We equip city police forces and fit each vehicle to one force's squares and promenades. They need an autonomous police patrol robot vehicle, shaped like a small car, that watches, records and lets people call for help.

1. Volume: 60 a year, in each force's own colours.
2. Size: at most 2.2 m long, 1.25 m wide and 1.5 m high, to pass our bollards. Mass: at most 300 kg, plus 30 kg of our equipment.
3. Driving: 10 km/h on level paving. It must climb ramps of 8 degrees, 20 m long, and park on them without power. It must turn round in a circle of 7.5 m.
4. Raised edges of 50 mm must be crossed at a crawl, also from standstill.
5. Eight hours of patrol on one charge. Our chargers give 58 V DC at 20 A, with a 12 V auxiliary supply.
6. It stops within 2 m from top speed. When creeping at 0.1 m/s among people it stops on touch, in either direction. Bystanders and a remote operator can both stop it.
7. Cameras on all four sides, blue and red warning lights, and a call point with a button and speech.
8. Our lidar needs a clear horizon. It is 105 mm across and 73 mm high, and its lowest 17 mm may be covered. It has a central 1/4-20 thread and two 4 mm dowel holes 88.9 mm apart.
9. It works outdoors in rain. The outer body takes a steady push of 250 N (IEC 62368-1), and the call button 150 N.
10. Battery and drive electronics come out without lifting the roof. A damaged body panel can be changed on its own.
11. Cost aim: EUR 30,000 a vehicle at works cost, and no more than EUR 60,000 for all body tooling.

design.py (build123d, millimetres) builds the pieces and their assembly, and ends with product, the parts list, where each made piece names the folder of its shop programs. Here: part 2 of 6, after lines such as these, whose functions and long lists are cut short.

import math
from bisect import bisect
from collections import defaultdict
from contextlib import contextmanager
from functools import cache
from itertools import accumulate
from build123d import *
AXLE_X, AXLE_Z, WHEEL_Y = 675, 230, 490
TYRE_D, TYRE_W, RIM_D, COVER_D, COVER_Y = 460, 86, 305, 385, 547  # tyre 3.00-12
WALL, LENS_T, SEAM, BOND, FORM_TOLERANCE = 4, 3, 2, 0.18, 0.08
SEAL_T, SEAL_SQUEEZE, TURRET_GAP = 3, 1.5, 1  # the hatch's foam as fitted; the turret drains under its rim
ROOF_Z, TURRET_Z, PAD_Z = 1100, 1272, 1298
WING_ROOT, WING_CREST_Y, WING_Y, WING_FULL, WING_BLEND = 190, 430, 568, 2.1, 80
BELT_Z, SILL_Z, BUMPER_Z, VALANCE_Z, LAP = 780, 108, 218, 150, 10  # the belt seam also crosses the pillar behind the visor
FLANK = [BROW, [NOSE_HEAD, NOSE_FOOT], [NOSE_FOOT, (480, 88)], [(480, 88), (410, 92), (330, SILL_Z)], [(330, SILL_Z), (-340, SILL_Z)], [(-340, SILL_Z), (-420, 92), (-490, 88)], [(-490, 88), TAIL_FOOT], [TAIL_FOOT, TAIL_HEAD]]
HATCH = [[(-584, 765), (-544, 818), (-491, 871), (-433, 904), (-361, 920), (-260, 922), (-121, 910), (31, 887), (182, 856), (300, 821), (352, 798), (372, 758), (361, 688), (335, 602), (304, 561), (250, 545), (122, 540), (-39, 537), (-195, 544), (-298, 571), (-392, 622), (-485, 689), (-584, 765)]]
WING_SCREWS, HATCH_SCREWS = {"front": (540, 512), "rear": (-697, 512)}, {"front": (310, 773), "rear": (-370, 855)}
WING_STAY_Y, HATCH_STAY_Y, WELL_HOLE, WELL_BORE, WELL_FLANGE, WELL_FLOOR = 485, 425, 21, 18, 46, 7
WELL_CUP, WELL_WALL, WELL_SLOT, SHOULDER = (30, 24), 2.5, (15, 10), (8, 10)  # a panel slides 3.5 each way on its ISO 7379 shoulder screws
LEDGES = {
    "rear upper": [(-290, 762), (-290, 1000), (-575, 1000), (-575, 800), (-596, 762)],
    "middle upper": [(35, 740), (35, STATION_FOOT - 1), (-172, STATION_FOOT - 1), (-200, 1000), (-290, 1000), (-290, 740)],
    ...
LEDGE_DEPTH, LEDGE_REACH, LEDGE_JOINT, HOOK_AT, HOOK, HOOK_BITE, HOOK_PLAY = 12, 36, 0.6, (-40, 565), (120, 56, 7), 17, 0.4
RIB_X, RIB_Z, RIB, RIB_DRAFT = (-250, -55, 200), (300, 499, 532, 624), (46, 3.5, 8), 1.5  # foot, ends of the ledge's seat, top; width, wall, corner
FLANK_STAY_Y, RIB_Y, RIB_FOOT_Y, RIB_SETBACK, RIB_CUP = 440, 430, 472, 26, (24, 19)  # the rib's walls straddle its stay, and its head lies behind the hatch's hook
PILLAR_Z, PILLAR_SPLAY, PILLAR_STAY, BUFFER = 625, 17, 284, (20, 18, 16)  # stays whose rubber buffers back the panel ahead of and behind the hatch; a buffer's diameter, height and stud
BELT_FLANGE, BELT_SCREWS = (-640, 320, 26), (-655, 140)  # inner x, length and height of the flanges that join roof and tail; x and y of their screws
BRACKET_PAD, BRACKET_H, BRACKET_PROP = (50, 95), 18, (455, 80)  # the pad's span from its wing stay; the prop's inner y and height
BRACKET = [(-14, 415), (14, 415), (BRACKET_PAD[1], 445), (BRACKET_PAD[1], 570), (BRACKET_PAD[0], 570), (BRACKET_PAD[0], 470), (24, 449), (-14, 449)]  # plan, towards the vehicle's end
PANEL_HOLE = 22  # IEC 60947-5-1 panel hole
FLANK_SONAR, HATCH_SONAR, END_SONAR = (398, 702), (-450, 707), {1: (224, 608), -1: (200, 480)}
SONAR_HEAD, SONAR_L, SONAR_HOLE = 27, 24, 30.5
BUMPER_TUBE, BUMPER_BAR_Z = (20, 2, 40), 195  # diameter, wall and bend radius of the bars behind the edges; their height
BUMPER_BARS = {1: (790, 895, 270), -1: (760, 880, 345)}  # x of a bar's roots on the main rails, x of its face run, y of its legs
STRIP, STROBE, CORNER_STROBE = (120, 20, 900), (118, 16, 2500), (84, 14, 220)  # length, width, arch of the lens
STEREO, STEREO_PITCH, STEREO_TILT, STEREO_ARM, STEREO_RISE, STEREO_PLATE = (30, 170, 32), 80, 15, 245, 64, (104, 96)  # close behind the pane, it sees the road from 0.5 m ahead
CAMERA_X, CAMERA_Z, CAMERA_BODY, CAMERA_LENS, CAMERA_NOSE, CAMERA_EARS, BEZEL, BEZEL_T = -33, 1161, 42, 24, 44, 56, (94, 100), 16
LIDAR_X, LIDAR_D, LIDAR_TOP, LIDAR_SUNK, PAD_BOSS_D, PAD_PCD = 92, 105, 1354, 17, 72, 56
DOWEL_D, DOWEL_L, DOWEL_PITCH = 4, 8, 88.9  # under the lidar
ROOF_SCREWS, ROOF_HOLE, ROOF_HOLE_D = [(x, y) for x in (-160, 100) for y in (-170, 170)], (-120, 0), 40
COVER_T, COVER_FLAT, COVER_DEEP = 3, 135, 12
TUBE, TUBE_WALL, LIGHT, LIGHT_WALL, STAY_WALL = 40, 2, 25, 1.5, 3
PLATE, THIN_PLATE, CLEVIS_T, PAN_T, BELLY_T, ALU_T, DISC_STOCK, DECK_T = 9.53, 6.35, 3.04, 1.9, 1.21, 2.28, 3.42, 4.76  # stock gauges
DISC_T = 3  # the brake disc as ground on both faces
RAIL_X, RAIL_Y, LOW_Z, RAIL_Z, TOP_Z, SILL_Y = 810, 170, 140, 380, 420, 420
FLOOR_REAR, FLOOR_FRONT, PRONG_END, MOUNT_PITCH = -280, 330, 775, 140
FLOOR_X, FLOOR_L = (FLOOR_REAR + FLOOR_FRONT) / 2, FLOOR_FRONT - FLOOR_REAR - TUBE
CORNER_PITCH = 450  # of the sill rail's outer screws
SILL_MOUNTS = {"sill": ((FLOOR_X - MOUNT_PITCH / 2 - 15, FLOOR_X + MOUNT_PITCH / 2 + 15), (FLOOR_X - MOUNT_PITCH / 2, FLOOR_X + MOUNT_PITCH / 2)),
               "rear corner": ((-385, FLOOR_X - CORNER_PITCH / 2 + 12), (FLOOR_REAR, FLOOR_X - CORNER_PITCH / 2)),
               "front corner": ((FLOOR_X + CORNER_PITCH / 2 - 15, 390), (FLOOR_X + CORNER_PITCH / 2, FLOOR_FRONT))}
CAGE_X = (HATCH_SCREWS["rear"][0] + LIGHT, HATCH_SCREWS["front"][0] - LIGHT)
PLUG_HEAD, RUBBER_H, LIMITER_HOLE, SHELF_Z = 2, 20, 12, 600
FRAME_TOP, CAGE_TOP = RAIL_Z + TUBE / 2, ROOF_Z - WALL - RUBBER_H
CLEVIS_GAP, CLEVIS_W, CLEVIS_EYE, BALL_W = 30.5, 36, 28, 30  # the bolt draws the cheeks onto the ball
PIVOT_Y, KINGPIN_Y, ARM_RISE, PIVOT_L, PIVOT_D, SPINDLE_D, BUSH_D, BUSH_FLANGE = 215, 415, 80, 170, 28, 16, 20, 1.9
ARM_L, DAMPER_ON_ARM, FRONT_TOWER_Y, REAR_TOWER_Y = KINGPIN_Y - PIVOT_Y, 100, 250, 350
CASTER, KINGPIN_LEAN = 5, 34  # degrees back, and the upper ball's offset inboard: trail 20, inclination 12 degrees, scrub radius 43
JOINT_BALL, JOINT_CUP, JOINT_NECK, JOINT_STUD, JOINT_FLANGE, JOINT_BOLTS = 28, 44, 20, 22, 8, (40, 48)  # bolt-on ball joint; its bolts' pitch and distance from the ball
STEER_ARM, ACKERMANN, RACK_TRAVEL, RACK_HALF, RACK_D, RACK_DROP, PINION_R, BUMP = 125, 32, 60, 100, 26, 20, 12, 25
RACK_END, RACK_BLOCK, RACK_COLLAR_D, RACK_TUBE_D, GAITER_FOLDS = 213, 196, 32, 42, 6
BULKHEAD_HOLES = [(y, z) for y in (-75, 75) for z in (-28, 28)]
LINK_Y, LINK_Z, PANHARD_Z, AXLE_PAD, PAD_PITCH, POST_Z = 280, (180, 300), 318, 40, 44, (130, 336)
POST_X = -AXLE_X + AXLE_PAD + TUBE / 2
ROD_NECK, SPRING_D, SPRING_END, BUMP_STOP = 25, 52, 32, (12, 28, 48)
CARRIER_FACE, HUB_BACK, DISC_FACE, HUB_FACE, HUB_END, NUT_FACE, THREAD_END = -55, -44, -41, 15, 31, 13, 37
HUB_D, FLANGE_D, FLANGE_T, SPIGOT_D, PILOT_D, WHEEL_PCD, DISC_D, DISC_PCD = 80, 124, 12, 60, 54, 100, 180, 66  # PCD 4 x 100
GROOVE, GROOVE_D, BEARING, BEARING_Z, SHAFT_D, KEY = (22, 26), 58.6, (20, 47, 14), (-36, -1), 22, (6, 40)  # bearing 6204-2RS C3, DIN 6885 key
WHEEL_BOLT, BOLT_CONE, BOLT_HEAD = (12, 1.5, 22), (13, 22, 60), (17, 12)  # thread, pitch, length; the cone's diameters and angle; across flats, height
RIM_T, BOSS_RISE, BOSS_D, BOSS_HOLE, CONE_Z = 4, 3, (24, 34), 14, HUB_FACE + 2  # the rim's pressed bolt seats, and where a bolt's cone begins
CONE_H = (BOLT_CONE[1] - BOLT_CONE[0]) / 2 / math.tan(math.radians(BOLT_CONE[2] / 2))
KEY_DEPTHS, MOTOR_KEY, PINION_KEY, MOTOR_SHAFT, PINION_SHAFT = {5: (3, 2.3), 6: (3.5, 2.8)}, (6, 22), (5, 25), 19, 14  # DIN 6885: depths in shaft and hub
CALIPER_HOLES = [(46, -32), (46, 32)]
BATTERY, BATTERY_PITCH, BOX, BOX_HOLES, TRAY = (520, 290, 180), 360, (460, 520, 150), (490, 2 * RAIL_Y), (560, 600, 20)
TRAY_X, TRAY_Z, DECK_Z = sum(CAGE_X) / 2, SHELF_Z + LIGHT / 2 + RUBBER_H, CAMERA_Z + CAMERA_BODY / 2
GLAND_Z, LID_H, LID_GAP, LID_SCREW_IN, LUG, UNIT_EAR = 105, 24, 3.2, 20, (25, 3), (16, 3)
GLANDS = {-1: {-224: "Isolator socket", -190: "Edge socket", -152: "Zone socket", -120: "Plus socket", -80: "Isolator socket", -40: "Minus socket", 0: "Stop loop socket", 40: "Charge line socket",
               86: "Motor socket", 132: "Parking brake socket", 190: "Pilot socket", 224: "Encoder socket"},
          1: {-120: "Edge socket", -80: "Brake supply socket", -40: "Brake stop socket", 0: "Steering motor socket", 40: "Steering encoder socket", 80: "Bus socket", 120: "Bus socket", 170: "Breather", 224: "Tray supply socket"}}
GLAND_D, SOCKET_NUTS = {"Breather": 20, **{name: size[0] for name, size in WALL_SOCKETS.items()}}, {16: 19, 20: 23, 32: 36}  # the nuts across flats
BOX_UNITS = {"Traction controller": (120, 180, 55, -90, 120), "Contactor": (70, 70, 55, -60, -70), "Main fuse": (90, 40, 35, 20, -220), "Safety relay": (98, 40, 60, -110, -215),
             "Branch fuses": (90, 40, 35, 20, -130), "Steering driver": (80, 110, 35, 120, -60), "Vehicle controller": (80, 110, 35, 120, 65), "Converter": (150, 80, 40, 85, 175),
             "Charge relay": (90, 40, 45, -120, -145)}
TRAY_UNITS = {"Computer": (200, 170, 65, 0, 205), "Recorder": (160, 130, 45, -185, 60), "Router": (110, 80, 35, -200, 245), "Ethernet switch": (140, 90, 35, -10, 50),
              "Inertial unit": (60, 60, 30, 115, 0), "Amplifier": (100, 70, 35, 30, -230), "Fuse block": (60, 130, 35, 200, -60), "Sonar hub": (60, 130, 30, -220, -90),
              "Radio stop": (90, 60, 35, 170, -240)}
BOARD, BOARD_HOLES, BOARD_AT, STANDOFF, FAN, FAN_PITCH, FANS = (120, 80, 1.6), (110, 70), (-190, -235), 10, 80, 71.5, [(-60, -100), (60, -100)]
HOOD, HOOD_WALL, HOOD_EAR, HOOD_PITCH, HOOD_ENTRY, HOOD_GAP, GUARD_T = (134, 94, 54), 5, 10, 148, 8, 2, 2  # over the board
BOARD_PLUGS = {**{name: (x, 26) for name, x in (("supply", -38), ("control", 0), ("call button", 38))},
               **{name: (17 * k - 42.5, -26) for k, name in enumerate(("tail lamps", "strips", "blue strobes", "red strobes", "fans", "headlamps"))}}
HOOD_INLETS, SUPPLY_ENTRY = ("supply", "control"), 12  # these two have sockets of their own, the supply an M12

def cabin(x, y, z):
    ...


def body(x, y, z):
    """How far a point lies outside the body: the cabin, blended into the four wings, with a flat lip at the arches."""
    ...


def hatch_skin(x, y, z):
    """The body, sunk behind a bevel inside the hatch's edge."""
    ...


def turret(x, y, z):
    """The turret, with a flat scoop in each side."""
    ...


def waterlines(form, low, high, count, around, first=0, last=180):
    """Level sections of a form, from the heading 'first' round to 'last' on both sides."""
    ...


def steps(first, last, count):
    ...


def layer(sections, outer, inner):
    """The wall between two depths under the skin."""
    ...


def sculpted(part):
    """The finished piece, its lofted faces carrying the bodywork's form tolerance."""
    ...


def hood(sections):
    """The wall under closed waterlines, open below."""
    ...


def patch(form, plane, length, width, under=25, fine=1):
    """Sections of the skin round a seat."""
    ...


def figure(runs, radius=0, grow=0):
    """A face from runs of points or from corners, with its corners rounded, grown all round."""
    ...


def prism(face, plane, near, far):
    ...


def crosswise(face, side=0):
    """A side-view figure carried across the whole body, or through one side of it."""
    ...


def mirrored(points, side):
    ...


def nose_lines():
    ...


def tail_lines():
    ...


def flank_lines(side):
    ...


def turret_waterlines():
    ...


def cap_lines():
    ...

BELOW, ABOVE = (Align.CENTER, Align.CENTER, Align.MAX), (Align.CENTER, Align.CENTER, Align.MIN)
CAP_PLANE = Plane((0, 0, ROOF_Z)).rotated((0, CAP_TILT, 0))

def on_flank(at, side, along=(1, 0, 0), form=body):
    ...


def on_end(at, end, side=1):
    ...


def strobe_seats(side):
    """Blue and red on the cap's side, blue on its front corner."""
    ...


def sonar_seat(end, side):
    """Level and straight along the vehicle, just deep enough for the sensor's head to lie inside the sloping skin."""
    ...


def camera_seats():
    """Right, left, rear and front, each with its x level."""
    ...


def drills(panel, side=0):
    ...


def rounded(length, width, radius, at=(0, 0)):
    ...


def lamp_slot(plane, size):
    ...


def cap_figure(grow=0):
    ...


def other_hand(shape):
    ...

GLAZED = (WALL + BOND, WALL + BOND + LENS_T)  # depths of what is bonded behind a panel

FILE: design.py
@cache
def sonar_cup(end):
    """Bonded into a hole of nose or tail; it holds an ultrasonic sensor level."""
    lines, axis = patch(body, on_end(END_SONAR[end], end, -1), 84, 84), sonar_seat(end, -1)
    with BuildPart() as part:
        add(Solid.make_cylinder(SONAR_HOLE / 2 - 0.25, 70, axis.offset(-14)))
        add(layer(lines, -3, 0), mode=Mode.SUBTRACT)
        add(part.solids().sort_by_distance(axis.offset(-14).origin)[0], mode=Mode.REPLACE)
        add(layer(lines, *GLAZED) & Solid.make_cylinder(SONAR_HOLE / 2 + LAP, 100, axis.offset(-40)))
        with Locations(axis):
            Cylinder(SONAR_HEAD / 2 + 0.25, 60, align=ABOVE, mode=Mode.SUBTRACT)
            Cylinder(PANEL_HOLE / 2, 60, mode=Mode.SUBTRACT)
    return sculpted(part)


def make_right_nose_sonar_cup():
    return sonar_cup(1)


def make_left_nose_sonar_cup():
    return other_hand(sonar_cup(1))


def make_right_tail_sonar_cup():
    return sonar_cup(-1)


def make_left_tail_sonar_cup():
    return other_hand(sonar_cup(-1))


def belt_flange(lines, up):
    """Bonded inside the roof's rear edge (1) or the tail's top edge (-1); two screws draw the pair together."""
    (inner, length, height), face = BELT_FLANGE, Plane.XY.offset(BELT_Z - SEAM)
    with BuildPart() as part:
        add(prism(rounded(100, length, 6, (inner - 50, 0)), face, 0, up * height))
        add(layer(lines, -1, GLAZED[0]), mode=Mode.SUBTRACT)
        add(part.solids().sort_by(Axis.X)[-1], mode=Mode.REPLACE)
        add(prism(rounded(2 * (44 + 14 * up), length - 80, 12, (inner, 0)), face, -40, 40), mode=Mode.SUBTRACT)
        with Locations(face), Locations([(BELT_SCREWS[0], y) for y in pair(BELT_SCREWS[1])]):
            Cylinder(*((3.5, 2 * 14) if up > 0 else (4.5, 3 * height)), mode=Mode.SUBTRACT)
    return sculpted(part)


def make_roof_flange():
    return belt_flange(waterlines(cabin, BELT_Z - 8, BELT_Z + 40, 12, 12, 180, 160), 1)


def make_tail_flange():
    return belt_flange(tail_lines(), -1)


def end_mount(end):
    """Bonded inside nose or tail; two screws draw it against the frame's end."""
    with BuildPart() as part:
        face = Plane((end * RAIL_X, 0, RAIL_Z), x_dir=(0, 1, 0), z_dir=(end, 0, 0))
        add(prism(rounded(MOUNT_PITCH + 30, TUBE, 6), face, 0, 110))
        add(layer(patch(body, on_end((0, RAIL_Z), end), 220, 100), -10, GLAZED[0]), mode=Mode.SUBTRACT)
        add(part.solids().sort_by_distance(face.origin)[0], mode=Mode.REPLACE)
        add(prism(rounded(MOUNT_PITCH - 24, TUBE - 16, 6), face, -1, 110), mode=Mode.SUBTRACT)
        with Locations(face), GridLocations(MOUNT_PITCH, 0, 2, 1):
            Cylinder(3.5, 14, align=ABOVE, mode=Mode.SUBTRACT)
    return sculpted(part)


def make_nose_mount():
    return end_mount(1)


def make_tail_mount():
    return end_mount(-1)


@cache
def sill_mount(name):
    """Bonded inside a side panel's lower edge; two screws draw it down on the floor frame."""
    (first, last), (near, far) = SILL_MOUNTS[name]
    with BuildPart() as part:
        face = Plane((0, -SILL_Y, LOW_Z + TUBE / 2))
        add(prism(rounded(last - first, 140, 6, ((first + last) / 2, -58)), face, 0, 20))
        add(layer(flank_lines(-1), 0, GLAZED[0]), mode=Mode.SUBTRACT)
        add(part.solids().sort_by(Axis.Y)[-1], mode=Mode.REPLACE)
        add(prism(rounded(far - near - 24, 56, 6, ((near + far) / 2, -24)), face, -1, 30), mode=Mode.SUBTRACT)
        with Locations(face), Locations((near, 0), (far, 0)):
            Cylinder(3.5, 16, align=ABOVE, mode=Mode.SUBTRACT)
    return sculpted(part)


def make_right_sill_mount():
    return sill_mount("sill")


def make_left_sill_mount():
    return other_hand(sill_mount("sill"))


def make_right_rear_corner_mount():
    return sill_mount("rear corner")


def make_left_rear_corner_mount():
    return other_hand(sill_mount("rear corner"))


def make_right_front_corner_mount():
    return sill_mount("front corner")


def make_left_front_corner_mount():
    return other_hand(sill_mount("front corner"))


def rib_form(inset):
    """A flank rib's outside, or its hollow. It is drawn on the right at X = 0; the flank has one section along all the ribs."""
    (foot, step, crest, top), (width, _, corner) = RIB_Z, RIB
    under = lambda depth, low, high: [tuple(on_flank((0, z - inset), -1).offset(-depth - inset).origin)[1:] for z in steps(low, high, 10)]
    skin, ledge_, head = under(GLAZED[0], foot - 10, step - 2), under(LEDGE_DEPTH + BOND, step, crest), under(RIB_SETBACK, crest + 3, top + 10)
    high, low = (10 - RIB_Y, head[-1][1]), (10 - RIB_Y, skin[0][1])
    side_view = figure([skin, [skin[-1], ledge_[0]], ledge_, [ledge_[-1], head[0]], head, [head[-1], high], [high, low], [low, skin[0]]])
    rim = Plane.XZ.offset(RIB_Y) * rounded(width - 2 * inset, top - foot - 2 * inset, corner - inset, (0, (top + foot) / 2))
    form = (prism(side_view, Plane.YZ, -width, width) & Solid.extrude_taper(rim, (0, -80, 0), RIB_DRAFT)).solid()
    return form.fillet(1.5, form.edges().filter_by(lambda edge: edge.bounding_box().max.Y < -FLANK_STAY_Y)) if inset else form


def rib_heel():
    """What lies inboard of the rib's parting face, which runs out towards the panel at the foot."""
    foot, step, _, top = RIB_Z
    return prism(figure([(-RIB_FOOT_Y, foot - 40), (40 - RIB_Y, foot - 40), (40 - RIB_Y, top + 40), (-RIB_Y, top + 40), (-RIB_Y, step), (-RIB_FOOT_Y, foot - 10)]), Plane.YZ, -60, 60)


def rib_well(grow):
    """The stepped, slotted hole for a rib's shoulder screw, or the boss round it."""
    shapes, reach = [], 30
    for (length, width), y in ((WELL_SLOT, FLANK_STAY_Y), (RIB_CUP, FLANK_STAY_Y + WELL_FLOOR - grow)):
        more = 2 * (grow + reach * math.tan(math.radians(RIB_DRAFT)))
        mouth = Plane((0, -y - reach, SHELF_Z), (1, 0, 0), (0, 1, 0)) * rounded(length + more, width + more, width + more)
        shapes.append(Solid.extrude_taper(mouth, (0, reach, 0), RIB_DRAFT))
    return shapes[0] + shapes[1]


def make_flank_rib():
    """A moulded channel, bonded to the side panel and across the back of its ledge. Its screw is reached through the hatch."""
    with BuildPart() as part:
        add(rib_form(0))
        add([rib_form(RIB[1]) - rib_well(RIB[1]), rib_heel()], mode=Mode.SUBTRACT)
        add(rib_well(0), mode=Mode.SUBTRACT)
    return part.part


@cache
def wing_bracket(end):
    """Bonded inside a wing of nose or tail. It props the wing's crown on a steel bearer, and one screw keeps it on the wing stay."""
    x, z = WING_SCREWS["front" if end > 0 else "rear"]
    top = Plane((x, 0, z + LIGHT / 2))
    with BuildPart() as part:
        add(prism(figure([(end * u, -y) for u, y in BRACKET], 6), top, 0, BRACKET_H))
        add(prism(rounded(30, 110, 4, (end * sum(BRACKET_PAD) / 2, -BRACKET_PROP[0] - 55)), top, 0, BRACKET_PROP[1]))
        add(layer(nose_lines() if end > 0 else tail_lines(), 0, GLAZED[0]), mode=Mode.SUBTRACT)
        add(part.solids().sort_by_distance(top.origin)[0], mode=Mode.REPLACE)
        with Locations(top), Locations((0, -BRACKET_SCREW)):
            Cylinder(3.5, 14, align=ABOVE, mode=Mode.SUBTRACT)
    return sculpted(part)


@cache
def rebate():
    """The whole ring of ledges behind a hatch's edge."""
    with BuildPart(mode=Mode.PRIVATE) as part:
        add(layer(flank_lines(-1), GLAZED[0], LEDGE_DEPTH))
        add(crosswise((figure(HATCH, 5, LEDGE_REACH) - figure(HATCH, 12, -LAP)).face()), mode=Mode.INTERSECT)
        add(layer(flank_lines(-1), 0, GLAZED[0] + SEAL_T) & crosswise(figure(HATCH, 5, SEAM + 1)), mode=Mode.SUBTRACT)
    return part.part


@cache
def ledge(name):
    """A length of the rebate: it backs the seal, and takes a push on the hatch. Its butt joints are filled with sealant."""
    ring_, window = rebate(), figure(LEDGES[name], 0, -LEDGE_JOINT / 2)
    with BuildPart() as part:
        add(ring_)
        add(crosswise(window if "upper" in name else (window & figure(FLANK, 0, -1)).face()), mode=Mode.INTERSECT)
    return sculpted(part)


@cache
def hatch_hook():
    """Bonded behind the hatch's lower edge; it drops behind the ledge before the hatch is swung shut."""
    (x, z), (length, height, t) = HOOK_AT, HOOK
    lines = patch(hatch_skin, on_flank(HOOK_AT, -1), length + 30, height + 30, fine=3)
    with BuildPart() as part:
        add(layer(lines, GLAZED[0], LEDGE_DEPTH + HOOK_PLAY + t))
        add(crosswise(rounded(length, height, 6, HOOK_AT), -1), mode=Mode.INTERSECT)
        add(layer(lines, 0, LEDGE_DEPTH + HOOK_PLAY) & crosswise(rounded(length + 20, height, 2, (x, z - height + HOOK_BITE)), -1), mode=Mode.SUBTRACT)
    return sculpted(part)


def make_right_nose_bracket():
    return wing_bracket(1)


def make_left_nose_bracket():
    return other_hand(wing_bracket(1))


def make_right_tail_bracket():
    return wing_bracket(-1)


def make_left_tail_bracket():
    return other_hand(wing_bracket(-1))


def make_right_lower_ledge():
    return ledge("lower")


def make_left_lower_ledge():
    return other_hand(ledge("lower"))


def make_right_front_upper_ledge():
    return ledge("front upper")


def make_left_front_upper_ledge():
    return other_hand(ledge("front upper"))


def make_right_rear_upper_ledge():
    return ledge("rear upper")


def make_left_rear_upper_ledge():
    return other_hand(ledge("rear upper"))


def make_right_middle_upper_ledge():
    return ledge("middle upper")


def make_left_middle_upper_ledge():
    return other_hand(ledge("middle upper"))


def make_right_front_ledge():
    return ledge("front")


def make_left_front_ledge():
    return other_hand(ledge("front"))


def make_right_front_lower_ledge():
    return ledge("front lower")


def make_left_front_lower_ledge():
    return other_hand(ledge("front lower"))


def make_right_rear_lower_ledge():
    return ledge("rear lower")


def make_left_rear_lower_ledge():
    return other_hand(ledge("rear lower"))


def make_right_hatch_hook():
    return hatch_hook()


def make_left_hatch_hook():
    return other_hand(hatch_hook())


# ================================================================ turret
CAP_DEPTHS = (-BOND - LENS_T, -BOND)


def make_turret_housing():
    with BuildPart() as part:
        add(hood(turret_waterlines()))
        add([prism(cap_figure(-7), CAP_PLANE, 0, 400), *drills("turret housing")], mode=Mode.SUBTRACT)
    return sculpted(part)


def make_turret_cap():
    with BuildPart() as part:
        add(layer(cap_lines(), *CAP_DEPTHS))
        add(prism(cap_figure(), CAP_PLANE, 0, 400), mode=Mode.INTERSECT)
        add([*(lamp_slot(plane, size) for side in (-1, 1) for plane, size in zip(strobe_seats(side), (STROBE, STROBE, CORNER_STROBE))), *drills("turret cap")], mode=Mode.SUBTRACT)
        with Locations((LIDAR_X, 0, TURRET_Z)):
            Cylinder(PAD_BOSS_D / 2 + 0.5, 20, mode=Mode.SUBTRACT)
    return sculpted(part)


def make_lidar_pad():
    foot = TURRET_Z - CAP_DEPTHS[0] + BOND
    with BuildPart() as part:
        for z, x, length, width, radius in ((foot, 52, 260, 160, 52), (PAD_Z, 54, 226, 128, 46)):
            with BuildSketch(Plane((x, 0, z))):
                RectangleRounded(length, width, radius)
        loft()
        fillet(part.edges().group_by(Axis.Z)[-1], 6)
        with BuildSketch(Plane((-10, 0, foot))):
            RectangleRounded(84, 100, 30)
        extrude(amount=PAD_Z - foot - 4, mode=Mode.SUBTRACT)
        with Locations((LIDAR_X, 0, DECK_Z + DECK_T)):  # column down to the sensor plate
            Cylinder(PAD_BOSS_D / 2, foot - DECK_Z, align=ABOVE)
            Cylinder(21, foot - DECK_Z - DECK_T, align=ABOVE, mode=Mode.SUBTRACT)
            Cylinder(3.4, 120, align=ABOVE, mode=Mode.SUBTRACT)
            with Locations((-14, 0)):
                Cylinder(5, 120, align=ABOVE, mode=Mode.SUBTRACT)
            with PolarLocations(PAD_PCD / 2, 3):
                Cylinder(3.5, 14, align=ABOVE, mode=Mode.SUBTRACT)
        with Locations((LIDAR_X, 0, PAD_Z)):
            Cylinder(LIDAR_D / 2 + 0.3, 2 * LIDAR_SUNK, mode=Mode.SUBTRACT)
            with GridLocations(0, DOWEL_PITCH, 1, 2):
                Hole(DOWEL_D / 2 + 0.16, LIDAR_SUNK + DOWEL_L / 2)
    return sculpted(part)


def bezel(plane):
    """A cushion-shaped camera bezel, dished towards the lens."""
    (w, h), bow = (v / 2 for v in BEZEL), 5
    with BuildPart() as part:
        with BuildSketch(Plane.XY.offset(-8)) as outline:
            with BuildLine():
                for k in (-1, 1):
                    ThreePointArc((k * (w - bow), bow - h), (k * w, 0), (k * (w - bow), h - bow))
                    ThreePointArc((bow - w, k * (h - bow)), (0, k * h), (w - bow, k * (h - bow)))
            make_face()
            fillet(outline.vertices(), 20)
        extrude(amount=BEZEL_T + 8, dir=(0, 0, 1))
        fillet(part.edges().group_by(Axis.Z)[-1], 4)
        for z, size, radius in ((BEZEL_T, (2 * w - 20, 2 * h - 20), 20), (BEZEL_T - 9, (44, 44), 18)):
            with BuildSketch(Plane.XY.offset(z)):
                RectangleRounded(*size, radius)
        loft(mode=Mode.SUBTRACT)
        add(plane.to_local_coords(layer(patch(turret, plane, 130, 112), -BOND, 14)), mode=Mode.SUBTRACT)
        Cylinder(CAMERA_LENS / 2 + 0.5, 60, mode=Mode.SUBTRACT)
    return sculpted(part)


def make_side_bezel():
    return bezel(camera_seats()[0])


def make_rear_bezel():
    return bezel(camera_seats()[2])


def make_front_bezel():
    plane = camera_seats()[3]
    lines = patch(turret, plane, 200, 80, 60)
    with BuildPart() as part:
        add(layer(lines, CAP_DEPTHS[0] - 4.5, CAP_DEPTHS[0] - BOND))
        add(prism(rounded(172, 56, 20), plane, -40, 20), mode=Mode.INTERSECT)
        add(layer(lines, -12, CAP_DEPTHS[0] - 2) & prism(rounded(162, 46, 15), plane, -40, 20), mode=Mode.SUBTRACT)
        with Locations(plane):
            Cylinder(CAMERA_LENS / 2 + 0.5, 40, mode=Mode.SUBTRACT)
    return sculpted(part)


# ================================================================ wheel covers, about the wheel's axis
def cover_section(outer, inner):
    """Half the section of the dish between two depths under its face."""
    top, r = COVER_Y - WHEEL_Y, COVER_D / 2 + 10
    dome = ((COVER_D / 2 - COVER_FLAT) ** 2 + (COVER_DEEP - 4) ** 2) / (2 * (COVER_DEEP - 4))
    rim = lambda depth: (r, top - dome + math.sqrt((dome - depth) ** 2 - (r - COVER_FLAT) ** 2))
    with BuildSketch(Plane.XZ, mode=Mode.PRIVATE) as sketch:
        with BuildLine():
            Polyline((COVER_FLAT, top - outer), (0, top - outer), (0, top - inner), (COVER_FLAT, top - inner))
            for depth in (outer, inner):
                TangentArc((COVER_FLAT, top - depth), rim(depth), tangent=(1, 0))
            Line(rim(outer), rim(inner))
        make_face()
    return sketch.sketch


def make_wheel_cover():
    section = cover_section(0, COVER_T)
    with BuildPart() as part:
        revolve(section, Axis.Z)
        Cylinder(COVER_D / 2, 200, mode=Mode.INTERSECT)
    return part.part


def make_cover_clip():
    """Bonded behind the wheel cover; its fingers snap into the hub's groove, and have a ramp to be pulled off by."""
    top, r, barb = COVER_Y - WHEEL_Y - COVER_T - 0.1, SPIGOT_D / 2 + 0.1, SPIGOT_D / 2 - 0.5
    mouth, bore = round(CONE_Z + CONE_H) + 2, round(BOLT_HEAD[0] / math.cos(math.pi / 6) + 1, 1)
    with BuildPart() as part:
        with BuildSketch(Plane.XZ):
            Polygon((r, top), (r, GROOVE[1]), (barb, GROOVE[1] - 0.8), (barb, GROOVE[1] - 1.4), (r + 0.3, GROOVE[0]), (r + 2.4, GROOVE[0]), (r + 2.4, top - 5), (70, top - 4), (70, top), align=None)
        revolve(axis=Axis.Z)
        with Locations((0, 0, GROOVE[0])), PolarLocations(r, 10):
            Box(10, 3, 2 * 22, mode=Mode.SUBTRACT)
        with BuildSketch(Plane.XY.offset(mouth)), PolarLocations(WHEEL_PCD / 2, 2, 45):  # sockets on two wheel bolts' heads turn the cover with the wheel
            Circle(bore / 2 + 3.5)
            Circle(bore / 2, mode=Mode.SUBTRACT)
        extrude(amount=top - mouth - 1)
    return part.part


# ================================================================ frame and cage: sawn square tube, all
STAY_Z = WING_SCREWS["front"][1]
LINER_SCREWS, BRACKET_SCREW, BEARER_Y, HEADLAMP_Y, TAIL_LAMP_Y, WHIP_Y = (365, 402), 432, 462, 212, 280, 260
RAIL_SCREWS = [x - TRAY_X for x, y in ROOF_SCREWS if y > 0]


def pair(*sizes):
    return [k * size for size in sizes for k in (-1, 1)]


# Name: size, wall, length, crush sleeves (place along the tube, size). The body's M6 screws pass through M8 sleeves, which gives them 1.5 of play each way.
TUBES = {
    "Main rail": (TUBE, TUBE_WALL, 2 * RAIL_X, [*((x, 8) for x in CAGE_X), *((x, 6) for x in pair(BOX_HOLES[0] / 2))]),
    "End rung": (TUBE, TUBE_WALL, 2 * RAIL_Y - TUBE, [(x, 8) for x in pair(MOUNT_PITCH / 2)]),
    "Floor crossmember": (TUBE, TUBE_WALL, 2 * SILL_Y + TUBE, [(x, 8) for x in pair(SILL_Y)]),
    "Sill rail": (TUBE, TUBE_WALL, FLOOR_L, [(x, 8) for x in pair(MOUNT_PITCH / 2, CORNER_PITCH / 2)]),
    "Battery bearer": (TUBE, TUBE_WALL, FLOOR_L, [(x, 8) for x in pair(BATTERY_PITCH / 2)]),
    "Front rail": (TUBE, TUBE_WALL, PRONG_END - FLOOR_FRONT - TUBE / 2, []),
    "Front post": (TUBE, TUBE_WALL, RAIL_Z - LOW_Z - TUBE, []),
    "Link post": (TUBE, TUBE_WALL, TOP_Z - LOW_Z - TUBE, []),
    "Top crossmember": (TUBE, TUBE_WALL, 2 * LINK_Y + TUBE + 20, [(x, 6) for x in pair(HEADLAMP_Y)]),
    "Damper crossmember": (TUBE, 3, 2 * REAR_TOWER_Y + TUBE + 10, []),
    "Axle post": (TUBE, 3, POST_Z[1] - POST_Z[0], [(AXLE_Z - sum(POST_Z) / 2 + x, 10) for x in pair(PAD_PITCH / 2)]),
    "Stay post": (LIGHT, STAY_WALL, STAY_Z - LIGHT / 2 - FRAME_TOP, []),
    "Wing stay": (LIGHT, STAY_WALL, 2 * (WING_STAY_Y - PLUG_HEAD), [*((x, 6) for x in pair(*LINER_SCREWS, TAIL_LAMP_Y)), *((x, 8) for x in pair(BRACKET_SCREW))]),
    "Wing bearer": (LIGHT, STAY_WALL, BRACKET_PAD[1] - LIGHT / 2, []),
    "Cage post": (LIGHT, LIGHT_WALL, CAGE_TOP - FRAME_TOP - PLUG_HEAD, []),
    "Cage rail": (LIGHT, LIGHT_WALL, CAGE_X[1] - CAGE_X[0] - LIGHT, [(x, 6) for x in RAIL_SCREWS]),
    "Cage rung": (LIGHT, LIGHT_WALL, 2 * RAIL_Y - LIGHT, []),
    "Hatch stay": (LIGHT, LIGHT_WALL, 2 * (HATCH_STAY_Y - PLUG_HEAD), [(x, 6) for x in pair(WHIP_Y)]),
    "Camera arm": (LIGHT, LIGHT_WALL, STEREO_ARM, []),
    "Flank stay": (LIGHT, LIGHT_WALL, FLANK_STAY_Y - PLUG_HEAD - RAIL_Y - LIGHT / 2, []),
    "Pillar stay": (LIGHT, LIGHT_WALL, PILLAR_STAY, []),
}
SLEEVES = {6: (10, 1.5), 8: (12, 1.5), 10: (15.875, 2.5)}  # screw: diameter and wall of the crush sleeve, which is welded in flush
SLEEVE_HOLES = {6: 10.1, 8: 12.1, 10: 16}

def tube(name, bevel=0):
    size, wall, length, holes = TUBES[name]
    with BuildPart() as part:
        with BuildSketch(Plane.YZ):
            RectangleRounded(size, size, 1.5 * wall)
            RectangleRounded(size - 2 * wall, size - 2 * wall, 0.5 * wall, mode=Mode.SUBTRACT)
        extrude(amount=length / 2, both=True)
        if bevel:
            extrude(part.faces().sort_by(Axis.X)[-1], size)
            split(bisect_by=Plane(Pos(length / 2, 0) * Rot(0, 90 + bevel, 0)), keep=Keep.BOTTOM)
        for x, screw in holes:
            with Locations((x, 0)):
                Hole(SLEEVE_HOLES[screw] / 2)
    return part.part


def crush_sleeve(screw, length):
    d, wall = SLEEVES[screw]
    with BuildPart() as part:
        Cylinder(d / 2, length)
        Hole(d / 2 - wall)
    return part.part


def make_main_rail():
    return tube("Main rail")


def make_end_rung():
    return tube("End rung")


def make_floor_crossmember():
    return tube("Floor crossmember")


def make_sill_rail():
    return tube("Sill rail")


def make_battery_bearer():
    return tube("Battery bearer")


def make_front_rail():
    return tube("Front rail")


def make_front_post():
    return tube("Front post")


def make_link_post():
    return tube("Link post")


def make_top_crossmember():
    return tube("Top crossmember")


def make_damper_crossmember():
    return tube("Damper crossmember")


def make_axle_post():
    return tube("Axle post")


def make_stay_post():
    return tube("Stay post")


def make_wing_stay():
    return tube("Wing stay")


def make_wing_bearer():
    return tube("Wing bearer")


def make_cage_post():
    return tube("Cage post")


def make_cage_rail():
    return tube("Cage rail")


def make_cage_rung():
    return tube("Cage rung")


def make_hatch_stay():
    return tube("Hatch stay")


def make_camera_arm():
    return tube("Camera arm", STEREO_TILT)


def make_flank_stay():
    return tube("Flank stay")


def make_pillar_stay():
    return tube("Pillar stay", PILLAR_SPLAY)


def bumper_runs(end):
    """From corner to corner: out from the main rail, down the leg, and across the vehicle."""
    root, x, y = BUMPER_BARS[end]
    return y - RAIL_Y - TUBE / 2, math.hypot(x - root, RAIL_Z - BUMPER_BAR_Z), 2 * y


def bumper_bar(end):
    """A hoop of tube in its own plane: X across the vehicle, Y down the legs."""
    (d, wall, radius), (out, leg, width) = BUMPER_TUBE, bumper_runs(end)
    half = [(width / 2 - out, 0), (width / 2, 0), (width / 2, leg)]
    with BuildPart() as part:
        with BuildLine() as path:
            FilletPolyline(*half, *mirrored(half, -1)[::-1], radius=radius)
        with BuildSketch(Plane.YZ.offset(half[0][0])):
            Circle(d / 2)
            Circle(d / 2 - wall, mode=Mode.SUBTRACT)
        sweep(path=path.line)
    return part.part


def make_front_bumper_bar():
    return bumper_bar(1)


def make_rear_bumper_bar():
    return bumper_bar(-1)


def make_camera_plate():
    """Welded on the camera arm's end, which lies at the origin."""
    with BuildPart() as part:
        with BuildSketch():
            with Locations((0, STEREO_RISE + 14)):
                RectangleRounded(*STEREO_PLATE, 8, align=(Align.CENTER, Align.MAX))
            with Locations((0, 0), *((x, STEREO_RISE) for x in pair(STEREO_PITCH / 2))):  # the first vents the arm
                Circle(3.3, mode=Mode.SUBTRACT)
            with Locations((0, STEREO_RISE)):
                Circle(8, mode=Mode.SUBTRACT)
        extrude(amount=CLEVIS_T)
    return part.part


def make_crush_sleeve_m6x25():
    return crush_sleeve(6, LIGHT)


def make_crush_sleeve_m6x40():
    return crush_sleeve(6, TUBE)


def make_crush_sleeve_m8x25():
    return crush_sleeve(8, LIGHT)


def make_crush_sleeve_m8x40():
    return crush_sleeve(8, TUBE)


def make_crush_sleeve_m10x40():
    return crush_sleeve(10, TUBE)


def make_limiter_sleeve():
    return crush_sleeve(6, RUBBER_H + WALL)


BULKHEAD_X = PIVOT_L / 2 + 0.2  # the spindles slide in with 0.4 of play, which their screws take up


def make_bulkhead():
    """Carries the wishbones' pivots; drawn about the axle's height."""
    foot, head, ear, waist = LOW_Z - AXLE_Z - 12, RAIL_Z - AXLE_Z - TUBE / 2, PIVOT_Y + 18, RAIL_Y + TUBE / 2
    half = [(ear, foot), (ear, 22 - ARM_RISE), (waist, -30), (waist, 30), (ear, ARM_RISE - 22), (ear, ARM_RISE + 16), (waist, head)]
    with BuildPart() as part:
        with BuildSketch() as sketch:
            Polygon(*half, *mirrored(half, -1)[::-1], align=None)
            fillet(sketch.vertices(), 8)
            RectangleRounded(110, 130, 25, mode=Mode.SUBTRACT)
            with Locations([(y, LOW_Z - AXLE_Z) for y in pair(RAIL_Y)]):
                Rectangle(TUBE + 0.4, TUBE, mode=Mode.SUBTRACT)
            with GridLocations(2 * PIVOT_Y, 2 * ARM_RISE, 2, 2):
                Circle(5.25, mode=Mode.SUBTRACT)
            with Locations([(y, z - RACK_DROP) for y, z in BULKHEAD_HOLES]):
                Circle(4.5, mode=Mode.SUBTRACT)
        extrude(amount=THIN_PLATE)
    return part.part


def channel(width, height, length, t, radius):
    """A U of sheet standing on Z = 0, its legs either side of X, in outside sizes."""
    with BuildPart(mode=Mode.PRIVATE) as part:
        with BuildSketch(Plane.YZ):
            RectangleRounded(width, 3 * height, radius + t, align=(Align.CENTER, Align.MIN))
            with Locations((0, t)):
                RectangleRounded(width - 2 * t, 3 * height, radius, align=(Align.CENTER, Align.MIN), mode=Mode.SUBTRACT)
            Rectangle(2 * width, 2 * height, mode=Mode.INTERSECT)
        extrude(amount=length / 2, both=True)
    return part.part


CLEVIS_OUT, CLEVIS_H, CLEVIS_CORNER, CLEVIS_HOLE, BEND_R = CLEVIS_GAP + 2 * CLEVIS_T, CLEVIS_EYE + 15, 15, 10.3, 3.2


def make_clevis():
    with BuildPart() as part:
        add(channel(CLEVIS_OUT, CLEVIS_H, CLEVIS_W, CLEVIS_T, BEND_R))
        fillet(part.edges().filter_by(Axis.Y).group_by(Axis.Z)[-1], CLEVIS_CORNER)
        with Locations(Plane.XZ.shift_origin((0, 0, CLEVIS_EYE))):
            Hole(CLEVIS_HOLE / 2)
    return part.part


def make_belly_pan():
    with BuildPart() as part:
        with BuildSketch():
            RectangleRounded(FLOOR_L + 2 * TUBE, 2 * SILL_Y + TUBE, 10)
            for pitch, y, d in ((BATTERY_PITCH, RAIL_Y, 9), (MOUNT_PITCH, SILL_Y, 9), (CORNER_PITCH, SILL_Y, 9), (FLOOR_L + TUBE, SILL_Y, 9), (FLOOR_L - 60, 300, 12)):  # the last are drains
                with GridLocations(pitch, 2 * y, 2, 2):
                    Circle(d / 2, mode=Mode.SUBTRACT)
        extrude(amount=BELLY_T)
    return part.part


BATTERY_TRAY, BAR = (BATTERY[0] + 16, 2 * RAIL_Y + TUBE, 25), (BATTERY[0] - 40, 30, 5)


def make_battery_tray():
    with BuildPart() as part:
        add(channel(BATTERY_TRAY[0], BATTERY_TRAY[2], BATTERY_TRAY[1], PAN_T, BEND_R), rotation=(0, 0, 90))
        with GridLocations(BATTERY_PITCH, 2 * RAIL_Y, 2, 2):
            Hole(4.5)
    return part.part


def make_hold_down_bar():
    with BuildPart() as part:
        Box(*BAR)
        with GridLocations(BATTERY_PITCH, 0, 2, 1):
            Hole(4.5)
    return part.part


# A wheel house is a liner over the tread, welded to a splash wall
LINER_T, LINER_FLAT, LINER_KNEE, LINER_BOW, LINER_FOOT, LINER_ACCESS = 2, {1: (-162, 38), -1: (-155, 35)}, 110, {1: 232, -1: 215}, 135, 20
LINER_Z, SPLASH_Y, SPLASH_GATE = STAY_Z - LIGHT / 2 - LINER_T, {1: 292, -1: 385}, {1: (-150, 190, 350), -1: (-125, 100, 335)}
# Length along the liner from above the axle towards the vehicle's end; y of its inner edge and of its outer edge, which follows the skin.
LINER_EDGES = {
    1: [(-587, 288, 476), (-547, 288, 491), (-270, 288, 492), (-215, 288, 499), (-162, 288, 512), (-100, 288, 530), (-40, 288, 535), (60, 288, 535), (117, 288, 523), (143, 288, 515), (195, 335, 498), (244, 351, 488), (369, 349, 491)],
    -1: [(-580, 381, 476), (-540, 381, 494), (-270, 381, 494), (-215, 381, 500), (-155, 381, 516), (-100, 381, 532), (-40, 350, 535), (35, 350, 535), (75, 381, 535), (186, 381, 524), (260, 381, 508), (337, 381, 492)]}


def liner_bends(end):
    """Where each bend leaves the flat, its inner radius, and the way that it goes."""
    return zip(LINER_FLAT[end], (LINER_KNEE, LINER_BOW[end]), (-1, 1))


def along_liner(end, length):
    """The place on the liner's underside at a length along it."""
    for x, radius, way in liner_bends(end):
        if (beyond := way * (length - x)) > 0:
            turn = min(beyond / (radius + LINER_T / 2), math.pi / 2)
            return Pos(x, 0, -radius) * Rot(0, way * math.degrees(turn), 0) * Pos(way * (beyond - turn * (radius + LINER_T / 2)), 0, radius)
    return Pos(length, 0, 0)


def liner_holes(end, hand):
    x = abs(WING_SCREWS["front" if end > 0 else "rear"][0]) - AXLE_X
    return [*(((x, hand * y), 6.6) for y in LINER_SCREWS), ((x, hand * BRACKET_SCREW), LINER_ACCESS)]


def arch_liner(end, side):
    """Hangs under a wing stay, its underside at Z = 0 and +X towards the vehicle's end."""
    hand, rows, (first, last) = end * side, LINER_EDGES[end], LINER_FLAT[end]
    fine = [rows[0], *(row for a, b in zip(rows, rows[1:]) for row in [*zip(*(steps(u, v, 1 + (b[0] - a[0]) // 30) for u, v in zip(a, b)))][1:])]
    outline = [along_liner(end, s) * Wire.make_polygon([(0, hand * inner, -6), (0, hand * outer, -6), (0, hand * outer, 8), (0, hand * inner, 8)]) for s, inner, outer in fine]
    with BuildPart() as part:
        with Locations(((first + last) / 2, 0)):
            Box(last - first, 2 * WING_Y, LINER_T, align=ABOVE)
        ends = part.faces().sort_by(Axis.X)
        for face, (x, radius, way) in zip((ends[0], ends[-1]), liner_bends(end)):
            revolve(face, Axis((x, 0, -radius), (0, way, 0)), 90)
        extrude(part.faces().filter_by(Axis.Z).sort_by(Axis.X)[0], LINER_Z)
        add(Solid.make_loft(outline, ruled=True), mode=Mode.INTERSECT)
        for at, d in liner_holes(end, hand):
            with Locations(at):
                Hole(d / 2)
    return part.part


def splash_wall(end):
    """Seen from the side, X from the axle towards the vehicle's end and Y from the floor up; the suspension passes through its gate."""
    (first, last), bow, (near, far, high) = LINER_FLAT[end], LINER_BOW[end], SPLASH_GATE[end]
    skin = [(round(abs(on_end((SPLASH_Y[end], z), end).origin.X)) - AXLE_X - 16, z) for z in (VALANCE_Z + 10, 230, 300, 370, 440, 500)]
    with BuildPart() as part:
        with BuildSketch() as sketch:
            with Locations((first - LINER_KNEE, LINER_FOOT)):
                Rectangle(last + bow - first + LINER_KNEE, LINER_Z - LINER_FOOT, align=Align.MIN)
            for k, radius in ((0, LINER_KNEE), (-1, bow)):
                fillet(sketch.vertices().group_by(Axis.Y)[-1].sort_by(Axis.X)[k], radius)
            Polygon((near, high), (near, 0), (400, 0), (400, skin[-1][1]), *skin[::-1], (far, skin[0][1]), (far, high), align=None, mode=Mode.SUBTRACT)
            fillet(sketch.vertices().filter_by(lambda v: abs(v.Y - high) < 0.01), 25)
            if end > 0:
                with Locations((0, TOP_Z)):
                    RectangleRounded(TUBE + 4, TUBE + 4, 4, mode=Mode.SUBTRACT)
        extrude(amount=LINER_T)
    return part.part


def make_right_front_arch_liner():
    return arch_liner(1, -1)


def make_left_front_arch_liner():
    return arch_liner(1, 1)


def make_right_rear_arch_liner():
    return arch_liner(-1, -1)


def make_left_rear_arch_liner():
    return arch_liner(-1, 1)


def make_front_splash_wall():
    return splash_wall(1)


def make_rear_splash_wall():
    return splash_wall(-1)


# ================================================================ control box, tray and sensor plate, all
def unit_screws(length, width, height, x=0, y=0):
    return [(x + k * (length / 2 - 10), y + k * (width / 2 - 10)) for k in (-1, 1)]


def unit_studs(length, width, height, x=0, y=0):
    return [(x + k * (length + UNIT_EAR[0]) / 2, y) for k in (-1, 1)]


BOX_STUDS = [p for unit in BOX_UNITS.values() for p in unit_studs(*unit)]
BOARD_SCREWS = [(BOARD_AT[0] + x, BOARD_AT[1] + y) for x in pair(BOARD_HOLES[0] / 2) for y in pair(BOARD_HOLES[1] / 2)]
FAN_SCREWS = [(x + k, y + k) for x, y in FANS for k in pair(FAN_PITCH / 2)]
FAN_VENTS = [(x + p.position.X, y + p.position.Y) for x, y in FANS for ring_of in ((21, 10), (33, 16)) for p in PolarLocations(*ring_of)]
HOOD_SCREWS = [(BOARD_AT[0] + x, BOARD_AT[1]) for x in pair(HOOD_PITCH / 2)]
TRAY_FLOOR = [*((p, 4.5) for unit in TRAY_UNITS.values() for p in unit_screws(*unit)), *(((x, y), LIMITER_HOLE) for x in RAIL_SCREWS for y in pair(RAIL_Y)),
              *((p, 4.2) for p in BOARD_SCREWS), *((p, 4.5) for p in FAN_SCREWS + HOOD_SCREWS), *((p, 9) for p in FAN_VENTS)]
CORNER, SOCKET_IN = BEND_R + ALU_T, 14
WALL_HOLES = [(end, y, GLAND_Z, GLAND_D[piece] + 0.2) for end, holes in GLANDS.items() for y, piece in holes.items()]
LID = (BOX[0] + 2 * (CORNER + 2), BOX[1] + 2 * (CORNER + 2), LID_H)
LID_SCREWS = [(x, y) for x in pair(BOX[0] / 2 - LID_SCREW_IN) for y in pair(BOX[1] / 2 - LID_SCREW_IN)]


def folded_pan(length, width, height):
    """A floor with four walls folded up, open at the corners."""
    with BuildPart(mode=Mode.PRIVATE) as part:
        add(channel(width, height, length - 2 * CORNER - 2, ALU_T, BEND_R))
        add(channel(length, height, width - 2 * CORNER - 2, ALU_T, BEND_R), rotation=(0, 0, 90))
    return part.part


def make_control_box():
    with BuildPart() as part:
        add(folded_pan(*BOX))
        with Locations(BOX_STUDS):
            Hole(2)
        for end, y, z, d in WALL_HOLES:
            with Locations(Plane((end * BOX[0] / 2, y, z), z_dir=(end, 0, 0))):
                Hole(d / 2, 2 * ALU_T)
    return part.part


LUG_HOLE = (BOX_HOLES[0] - BOX[0]) / 2


def make_box_lug():
    """A length of angle, welded to the box's wall at X = 0."""
    size, t = LUG
    with BuildPart() as part:
        with BuildSketch(Plane.XZ):
            Polygon((0, 0), (size, 0), (size, t), (t, t), (t, size), (0, size), align=None)
        extrude(amount=size / 2, both=True)
        with Locations((LUG_HOLE, 0)):
            Hole(3.5)
    return part.part


SEALANT, CORNER_LAND = 1, (0.15, 30)  # the bead's thickness; gap and height of the land that sets it


def make_box_corner():
    """Bonded into the folded box with elastic sealant, and located by a land at half height; the box's corner is at the origin."""
    corner, inset, (gap, land) = (Align.MAX, Align.MAX, Align.MIN), ALU_T + SEALANT, CORNER_LAND
    with BuildPart() as part:
        with Locations((-inset, -inset, inset)):
            Box(17, 17, BOX[2] - inset, align=corner)
        foot = part.edges().group_by(Axis.Z)[0]
        fillet([foot.sort_by(axis)[-1] for axis in (Axis.X, Axis.Y)], BEND_R - SEALANT)
        Box(CORNER + 1 - SEALANT, CORNER + 1 - SEALANT, BOX[2], align=corner)
        with Locations((-ALU_T - gap, -ALU_T - gap, (BOX[2] - land) / 2)):
            Box(17 + SEALANT - gap, 17 + SEALANT - gap, land, align=corner)
        with Locations((-inset, -inset, BOX[2] - 20)):
            Box(25, 25, 20, align=corner)
        with Locations((-LID_SCREW_IN, -LID_SCREW_IN, BOX[2] + LID_GAP)):  # the lid is screwed down onto this boss
            Cylinder(7.5, LID_GAP, align=BELOW)
            Hole(3.5, 14)
    return part.part


def make_board_hood():
    """Its ears land on the tray, at Z = 0, when the gasket under its rim is squeezed by a third."""
    length, width, height = HOOD
    with BuildPart() as part:
        add(prism(rounded(length, width, 7), Plane.XY, HOOD_GAP, height))
        fillet(part.edges().group_by(Axis.Z)[-1], 3)
        with GridLocations(HOOD_PITCH, 0, 2, 1):
            Box(HOOD_PITCH - length, 30, HOOD_EAR, align=ABOVE)
            Hole(2.25)
        add(prism(rounded(length - 2 * HOOD_WALL, width - 2 * HOOD_WALL, 2), Plane.XY, 0, height - HOOD_WALL), mode=Mode.SUBTRACT)
        for name, at in BOARD_PLUGS.items():
            with Locations(at):
                Hole((SUPPLY_ENTRY if name == "supply" else HOOD_ENTRY) / 2 + 0.15)
    return part.part


def make_control_box_lid():
    """Four skirts keep its edges straight on the gasket."""
    with BuildPart() as part:
        add(folded_pan(*LID))
        with Locations(LID_SCREWS):
            Hole(3.5)
    return part.part


def make_electronics_tray():
    with BuildPart() as part:
        add(channel(TRAY[0], TRAY[2], TRAY[1], ALU_T, BEND_R), rotation=(0, 0, 90))
        for at, d in TRAY_FLOOR:
            with Locations(at):
                Hole(d / 2)
    return part.part


def camera_places():
    """Each camera's origin, the middle of its case's front: Z looks out, Y is up."""
    return [Plane([round(v) for v in p.origin + p.z_dir * (8 - CAMERA_NOSE)], p.x_dir, p.z_dir).location for p in camera_seats()]


JUNCTION, DECK_WAYS = (110, 110, 28, -15, 0), ((0, 110, 190), 95)


def deck_holes():
    """Clearance holes (place, diameter), and the places of the cameras' M4 threads."""
    ring = [(LIDAR_X + PAD_PCD / 2 * math.cos(a), PAD_PCD / 2 * math.sin(a)) for a in (0, 2 * math.pi / 3, 4 * math.pi / 3)]
    clear = [*((p, 6.6) for p in (*ROOF_SCREWS, *ring)), *((p, 5) for p in unit_screws(*JUNCTION)), ((LIDAR_X, 0), 38), *(((x, y), 30) for x in DECK_WAYS[0] for y in pair(DECK_WAYS[1]))]
    return clear, [tuple((place * Pos(x, 0, -25)).position)[:2] for place in camera_places() for x in pair(CAMERA_EARS / 2)]


def make_sensor_plate():
    half, (clear, tapped) = [(278, 45), (200, 130), (118, 190), (-178, 190), (-230, 45)], deck_holes()
    with BuildPart() as part:
        with BuildSketch() as sketch:
            Polygon(*half, *((x, -y) for x, y in half[::-1]), align=None)
            fillet(sketch.vertices(), 12)
            for at, d in (*clear, *((p, 4) for p in tapped)):
                with Locations(at):
                    Circle(d / 2, mode=Mode.SUBTRACT)
        extrude(amount=DECK_T)
    return part.part


# ================================================================ turned pieces, all
def turned(outline):
    """A round piece from its half section (radius, z)."""
    with BuildPart(mode=Mode.PRIVATE) as part:
        with BuildSketch(Plane.XZ):
            with BuildLine():
                Polyline(*outline, close=True)
            make_face()
        revolve(axis=Axis.Z)
    return part.part


LINK_X = (POST_X + TUBE / 2 + CLEVIS_EYE, FLOOR_REAR - TUBE / 2 - CLEVIS_EYE)
PANHARD = ((POST_X, -RAIL_Y, RAIL_Z - TUBE / 2 - CLEVIS_EYE), (POST_X, LINK_Y - TUBE / 2 - CLEVIS_EYE, PANHARD_Z))
ROD_START = ROD_NECK + 5
STEER_INSET, STEER_RISE = KINGPIN_LEAN / 2 + ACKERMANN, STEER_ARM * math.tan(math.radians(CASTER))  # the tie rod's ball, from the knuckle's middle
# Round bars tapped at both ends: diameter, length, thread, its depth
RODS = {"Trailing link": (18, LINK_X[1] - LINK_X[0] - 2 * ROD_START, 10, 24), "Panhard rod": (18, round(math.dist(*PANHARD) - 2 * ROD_START, 1), 10, 24), "Tie rod": (18, KINGPIN_Y - STEER_INSET - RACK_END - 2 * ROD_START, 10, 24),
        "Pivot spindle": (SPINDLE_D, PIVOT_L, 10, 24), "Turret post": (20, DECK_Z - ROOF_Z, 6, 18)}
TAP_DRILL, CHAMFER = {4: 3.3, 6: 5, 8: 6.8, 10: 8.5, 16: 14}, 0.5


def tapped_hole(thread, depth):
    """A blind tapped hole down from Z = 0, with its drill's run-out and point."""
    r, floor = TAP_DRILL[thread] / 2, depth + thread / 2
    return turned([(0, 0), (thread / 2, 0), (thread / 2, -depth), (r, -depth), (r, -floor), (0, -floor - 0.6 * r)])


def rod(name):
    d, length, thread, depth = RODS[name]
    with BuildPart() as part:
        Cylinder(d / 2, length)
        chamfer(part.edges().filter_by(GeomType.CIRCLE), CHAMFER)
        with Locations(Pos(0, 0, length / 2), Pos(0, 0, -length / 2) * Rot(180, 0, 0)):
            add(tapped_hole(thread, depth), mode=Mode.SUBTRACT)
    return part.part


def make_trailing_link():
    return rod("Trailing link")


def make_panhard_rod():
    return rod("Panhard rod")


def make_tie_rod():
    return rod("Tie rod")


def make_pivot_spindle():
    return rod("Pivot spindle")


def make_turret_post():
    return rod("Turret post")


UPRIGHT, UPRIGHT_H, UPRIGHT_TAP, STUB_D, COLLAR_D = 40, 2 * (ARM_RISE - JOINT_NECK), 26, 25, 28
HORN = (KINGPIN_LEAN - 4, 30)  # how far the knuckle's head reaches inboard, and its height
STUB_BACK = CARRIER_FACE - UPRIGHT
SEAL_LEAD = (1, 2)  # depth and length of the collar's lead-in for the hub seal's lip


def threaded_end(shoulder, way):
    """An M16 end with its relief, from the shoulder outward."""
    return [(6.5, shoulder), (6.5, shoulder + way * 4), (8, shoulder + way * 4), (8, shoulder + way * 31), (6.5, shoulder + way * 32.5), (0, shoulder + way * 32.5)]


# Bearing seat 20 g6, a slip fit, since the outer rings turn; press fit 25 s6
STUB_OUTER = [(COLLAR_D / 2, BEARING_Z[0] - SEAL_LEAD[1]), (COLLAR_D / 2 - SEAL_LEAD[0], BEARING_Z[0]), (9.993, BEARING_Z[0]), (9.993, NUT_FACE - 3), (9, NUT_FACE - 2), *threaded_end(NUT_FACE - 2, 1)]
STUB_INNER = [(COLLAR_D / 2, CARRIER_FACE), (STUB_D / 2 + 0.02, CARRIER_FACE), (STUB_D / 2 + 0.02, STUB_BACK + 5), (STUB_D / 2 - 0.5, STUB_BACK + 4), *threaded_end(STUB_BACK + 4, -1)]


def make_stub_axle():
    return turned([*STUB_INNER[::-1], *STUB_OUTER])


SPACER_L = BEARING_Z[1] - BEARING_Z[0] - BEARING[2]
SPACER_BORE, SPACER_D, SPACER_COLLAR = 20.5, 26, (40, 5)


def make_bearing_spacer():
    """Its collar centres it in the hub until the stub axle has passed."""
    with BuildPart() as part:
        Cylinder(SPACER_D / 2, SPACER_L)
        Cylinder(SPACER_COLLAR[0] / 2, SPACER_COLLAR[1])
        Hole(SPACER_BORE / 2)
    return part.part


HUB_INBOARD = [(PILOT_D / 2 - 0.5, HUB_BACK), (PILOT_D / 2, HUB_BACK + 0.5), (PILOT_D / 2, DISC_FACE), (HUB_D / 2, DISC_FACE), (HUB_D / 2, HUB_FACE - FLANGE_T), (FLANGE_D / 2, HUB_FACE - FLANGE_T)]
HUB_OUTBOARD = [(FLANGE_D / 2, HUB_FACE - 1), (FLANGE_D / 2 - 1, HUB_FACE), (SPIGOT_D / 2, HUB_FACE), (SPIGOT_D / 2, GROOVE[0]), (GROOVE_D / 2, GROOVE[0]), (GROOVE_D / 2, GROOVE[1]), (SPIGOT_D / 2, GROOVE[1]), (SPIGOT_D / 2, HUB_END - 2), (SPIGOT_D / 2 - 1, HUB_END)]
SEAT_R, LAND_R, DISC_TAP = BEARING[1] / 2 - 0.01, 20.5, 14  # seat N7
FRONT_BORE = [(SEAT_R + 0.5, HUB_END), (SEAT_R, HUB_END - 1), (SEAT_R, BEARING_Z[1]), (LAND_R, BEARING_Z[1]), (LAND_R, BEARING_Z[0] + BEARING[2]), (SEAT_R, BEARING_Z[0] + BEARING[2]), (SEAT_R, HUB_BACK + 1), (SEAT_R + 0.5, HUB_BACK)]
REAR_BORE = [*FRONT_BORE[:2], (SEAT_R, NUT_FACE - 3), (SHAFT_D / 2, NUT_FACE - 3), (SHAFT_D / 2, HUB_BACK + 1), (SHAFT_D / 2 + 1, HUB_BACK)]
KEYWAY_TO = SHAFT_D / 2 + KEY_DEPTHS[KEY[0]][1]


def hub(bore, keyed):
    with BuildPart() as part:
        add(turned([*HUB_INBOARD, *HUB_OUTBOARD, *bore]))
        with PolarLocations(WHEEL_PCD / 2, 4, 45):
            Hole(WHEEL_BOLT[0] / 2)
        with Locations(Pos(0, 0, DISC_FACE) * Rot(180, 0, 0)), PolarLocations(DISC_PCD / 2, 4):
            add(tapped_hole(6, DISC_TAP), mode=Mode.SUBTRACT)
        if keyed:
            Box(KEYWAY_TO, KEY[0], 200, align=(Align.MIN, Align.CENTER, Align.CENTER), mode=Mode.SUBTRACT)
    return part.part


def make_front_hub():
    return hub(FRONT_BORE, False)


def make_rear_hub():
    return hub(REAR_BORE, True)


def make_brake_disc():
    with BuildPart() as part:
        with BuildSketch():
            Circle(DISC_D / 2)
            Circle(PILOT_D / 2 + 0.15, mode=Mode.SUBTRACT)
            for radius, count, start, d in ((DISC_PCD / 2, 4, 0, 6.6), (51, 12, 15, 14), (71, 18, 0, 6), (81, 18, 10, 6)):
                with PolarLocations(radius, count, start):
                    Circle(d / 2, mode=Mode.SUBTRACT)
        extrude(amount=DISC_T)
    return part.part


# ================================================================ front suspension, all
def ball_on_arm(up):
    """The upper (1) or lower (-1) ball joint, forward and outward of its wishbone's pivot."""
    return Vector(-up * ARM_RISE * math.sin(math.radians(CASTER)), ARM_L - KINGPIN_LEAN * (up > 0))


def wishbone_plate(up, window, radius):
    """The pivot runs along X through the origin, and the ball joint lies out along Y."""
    (x, y, _), (pitch, back) = ball_on_arm(up), JOINT_BOLTS
    half, tip = [(PIVOT_L / 2 - 8, PIVOT_D / 2), (60, DAMPER_ON_ARM)], y - JOINT_CUP / 2 - 4
    with BuildPart() as part:
        with BuildSketch() as sketch:
            Polygon(*half, (x + pitch / 2 + 14, tip), (x - pitch / 2 - 14, tip), *mirrored(half, -1)[::-1], align=None)
            fillet(sketch.vertices().filter_by(lambda v: v.Y > PIVOT_D), 8)
            with Locations((0, sum(window) / 2)):
                RectangleRounded(66, window[1] - window[0], radius, mode=Mode.SUBTRACT)
            with Locations((x, y - back)), GridLocations(pitch, 0, 2, 1):
                Circle(CLEVIS_HOLE / 2, mode=Mode.SUBTRACT)
        extrude(amount=PLATE)
    return part.part


def make_lower_wishbone():
    return wishbone_plate(-1, (32, 66), 14)


def make_upper_wishbone():
    return wishbone_plate(1, (-30, 98), 28)


SLEEVE_L = PIVOT_L - 2 * BUSH_FLANGE - 0.2


def make_pivot_sleeve():
    with BuildPart() as part:
        Cylinder(PIVOT_D / 2, SLEEVE_L)
        Hole(BUSH_D / 2)
        chamfer(part.edges().filter_by(GeomType.CIRCLE).group_by(SortBy.RADIUS)[0], CHAMFER)
    return part.part


def make_knuckle():
    """Z is the wheel's axis and Y is up; the head reaches inboard for the upper ball joint."""
    with BuildPart() as part:
        Box(UPRIGHT, UPRIGHT_H, UPRIGHT)
        Hole(STUB_D / 2)
        chamfer(part.edges().filter_by(GeomType.CIRCLE).sort_by(Axis.Z)[-1], CHAMFER)
        with Locations((0, UPRIGHT_H / 2, -UPRIGHT / 2)):
            Box(UPRIGHT, HORN[1], HORN[0], align=(Align.CENTER, Align.MAX, Align.MAX))
        with Locations(Plane((0, UPRIGHT_H / 2, -KINGPIN_LEAN), z_dir=(0, 1, 0))):
            Hole(8, HORN[1])
        with Locations(Plane((0, -UPRIGHT_H / 2, 0), z_dir=(0, -1, 0))):
            add(tapped_hole(16, UPRIGHT_TAP), mode=Mode.SUBTRACT)
    return part.part


def make_steering_arm():
    """From the knuckle's back face to the tie rod's ball, the knuckle's middle at the origin."""
    with BuildPart() as part:
        with BuildSketch() as sketch:
            Polygon((-UPRIGHT / 2, -18), (-UPRIGHT / 2, 16), (-STEER_ARM - 16, 10 - STEER_INSET), (-STEER_ARM - 16, -22 - STEER_INSET), align=None)
            fillet(sketch.vertices().group_by(Axis.X)[0], 13)
            with Locations((-STEER_ARM, -STEER_INSET)):
                Circle(CLEVIS_HOLE / 2, mode=Mode.SUBTRACT)
        extrude(amount=PLATE)
    return part.part


def caliper_plate():
    (x, y), root = CALIPER_HOLES[1], UPRIGHT / 2
    with BuildPart(mode=Mode.PRIVATE) as part:
        with BuildSketch() as sketch:
            with Locations((root, 0)):
                Rectangle(x + 14 - root, 2 * y + 28, align=(Align.MIN, Align.CENTER))
            fillet(sketch.vertices().group_by(Axis.X)[-1], 12)
            with Locations(CALIPER_HOLES):
                Circle(4, mode=Mode.SUBTRACT)
        extrude(amount=PLATE)
    return part.part
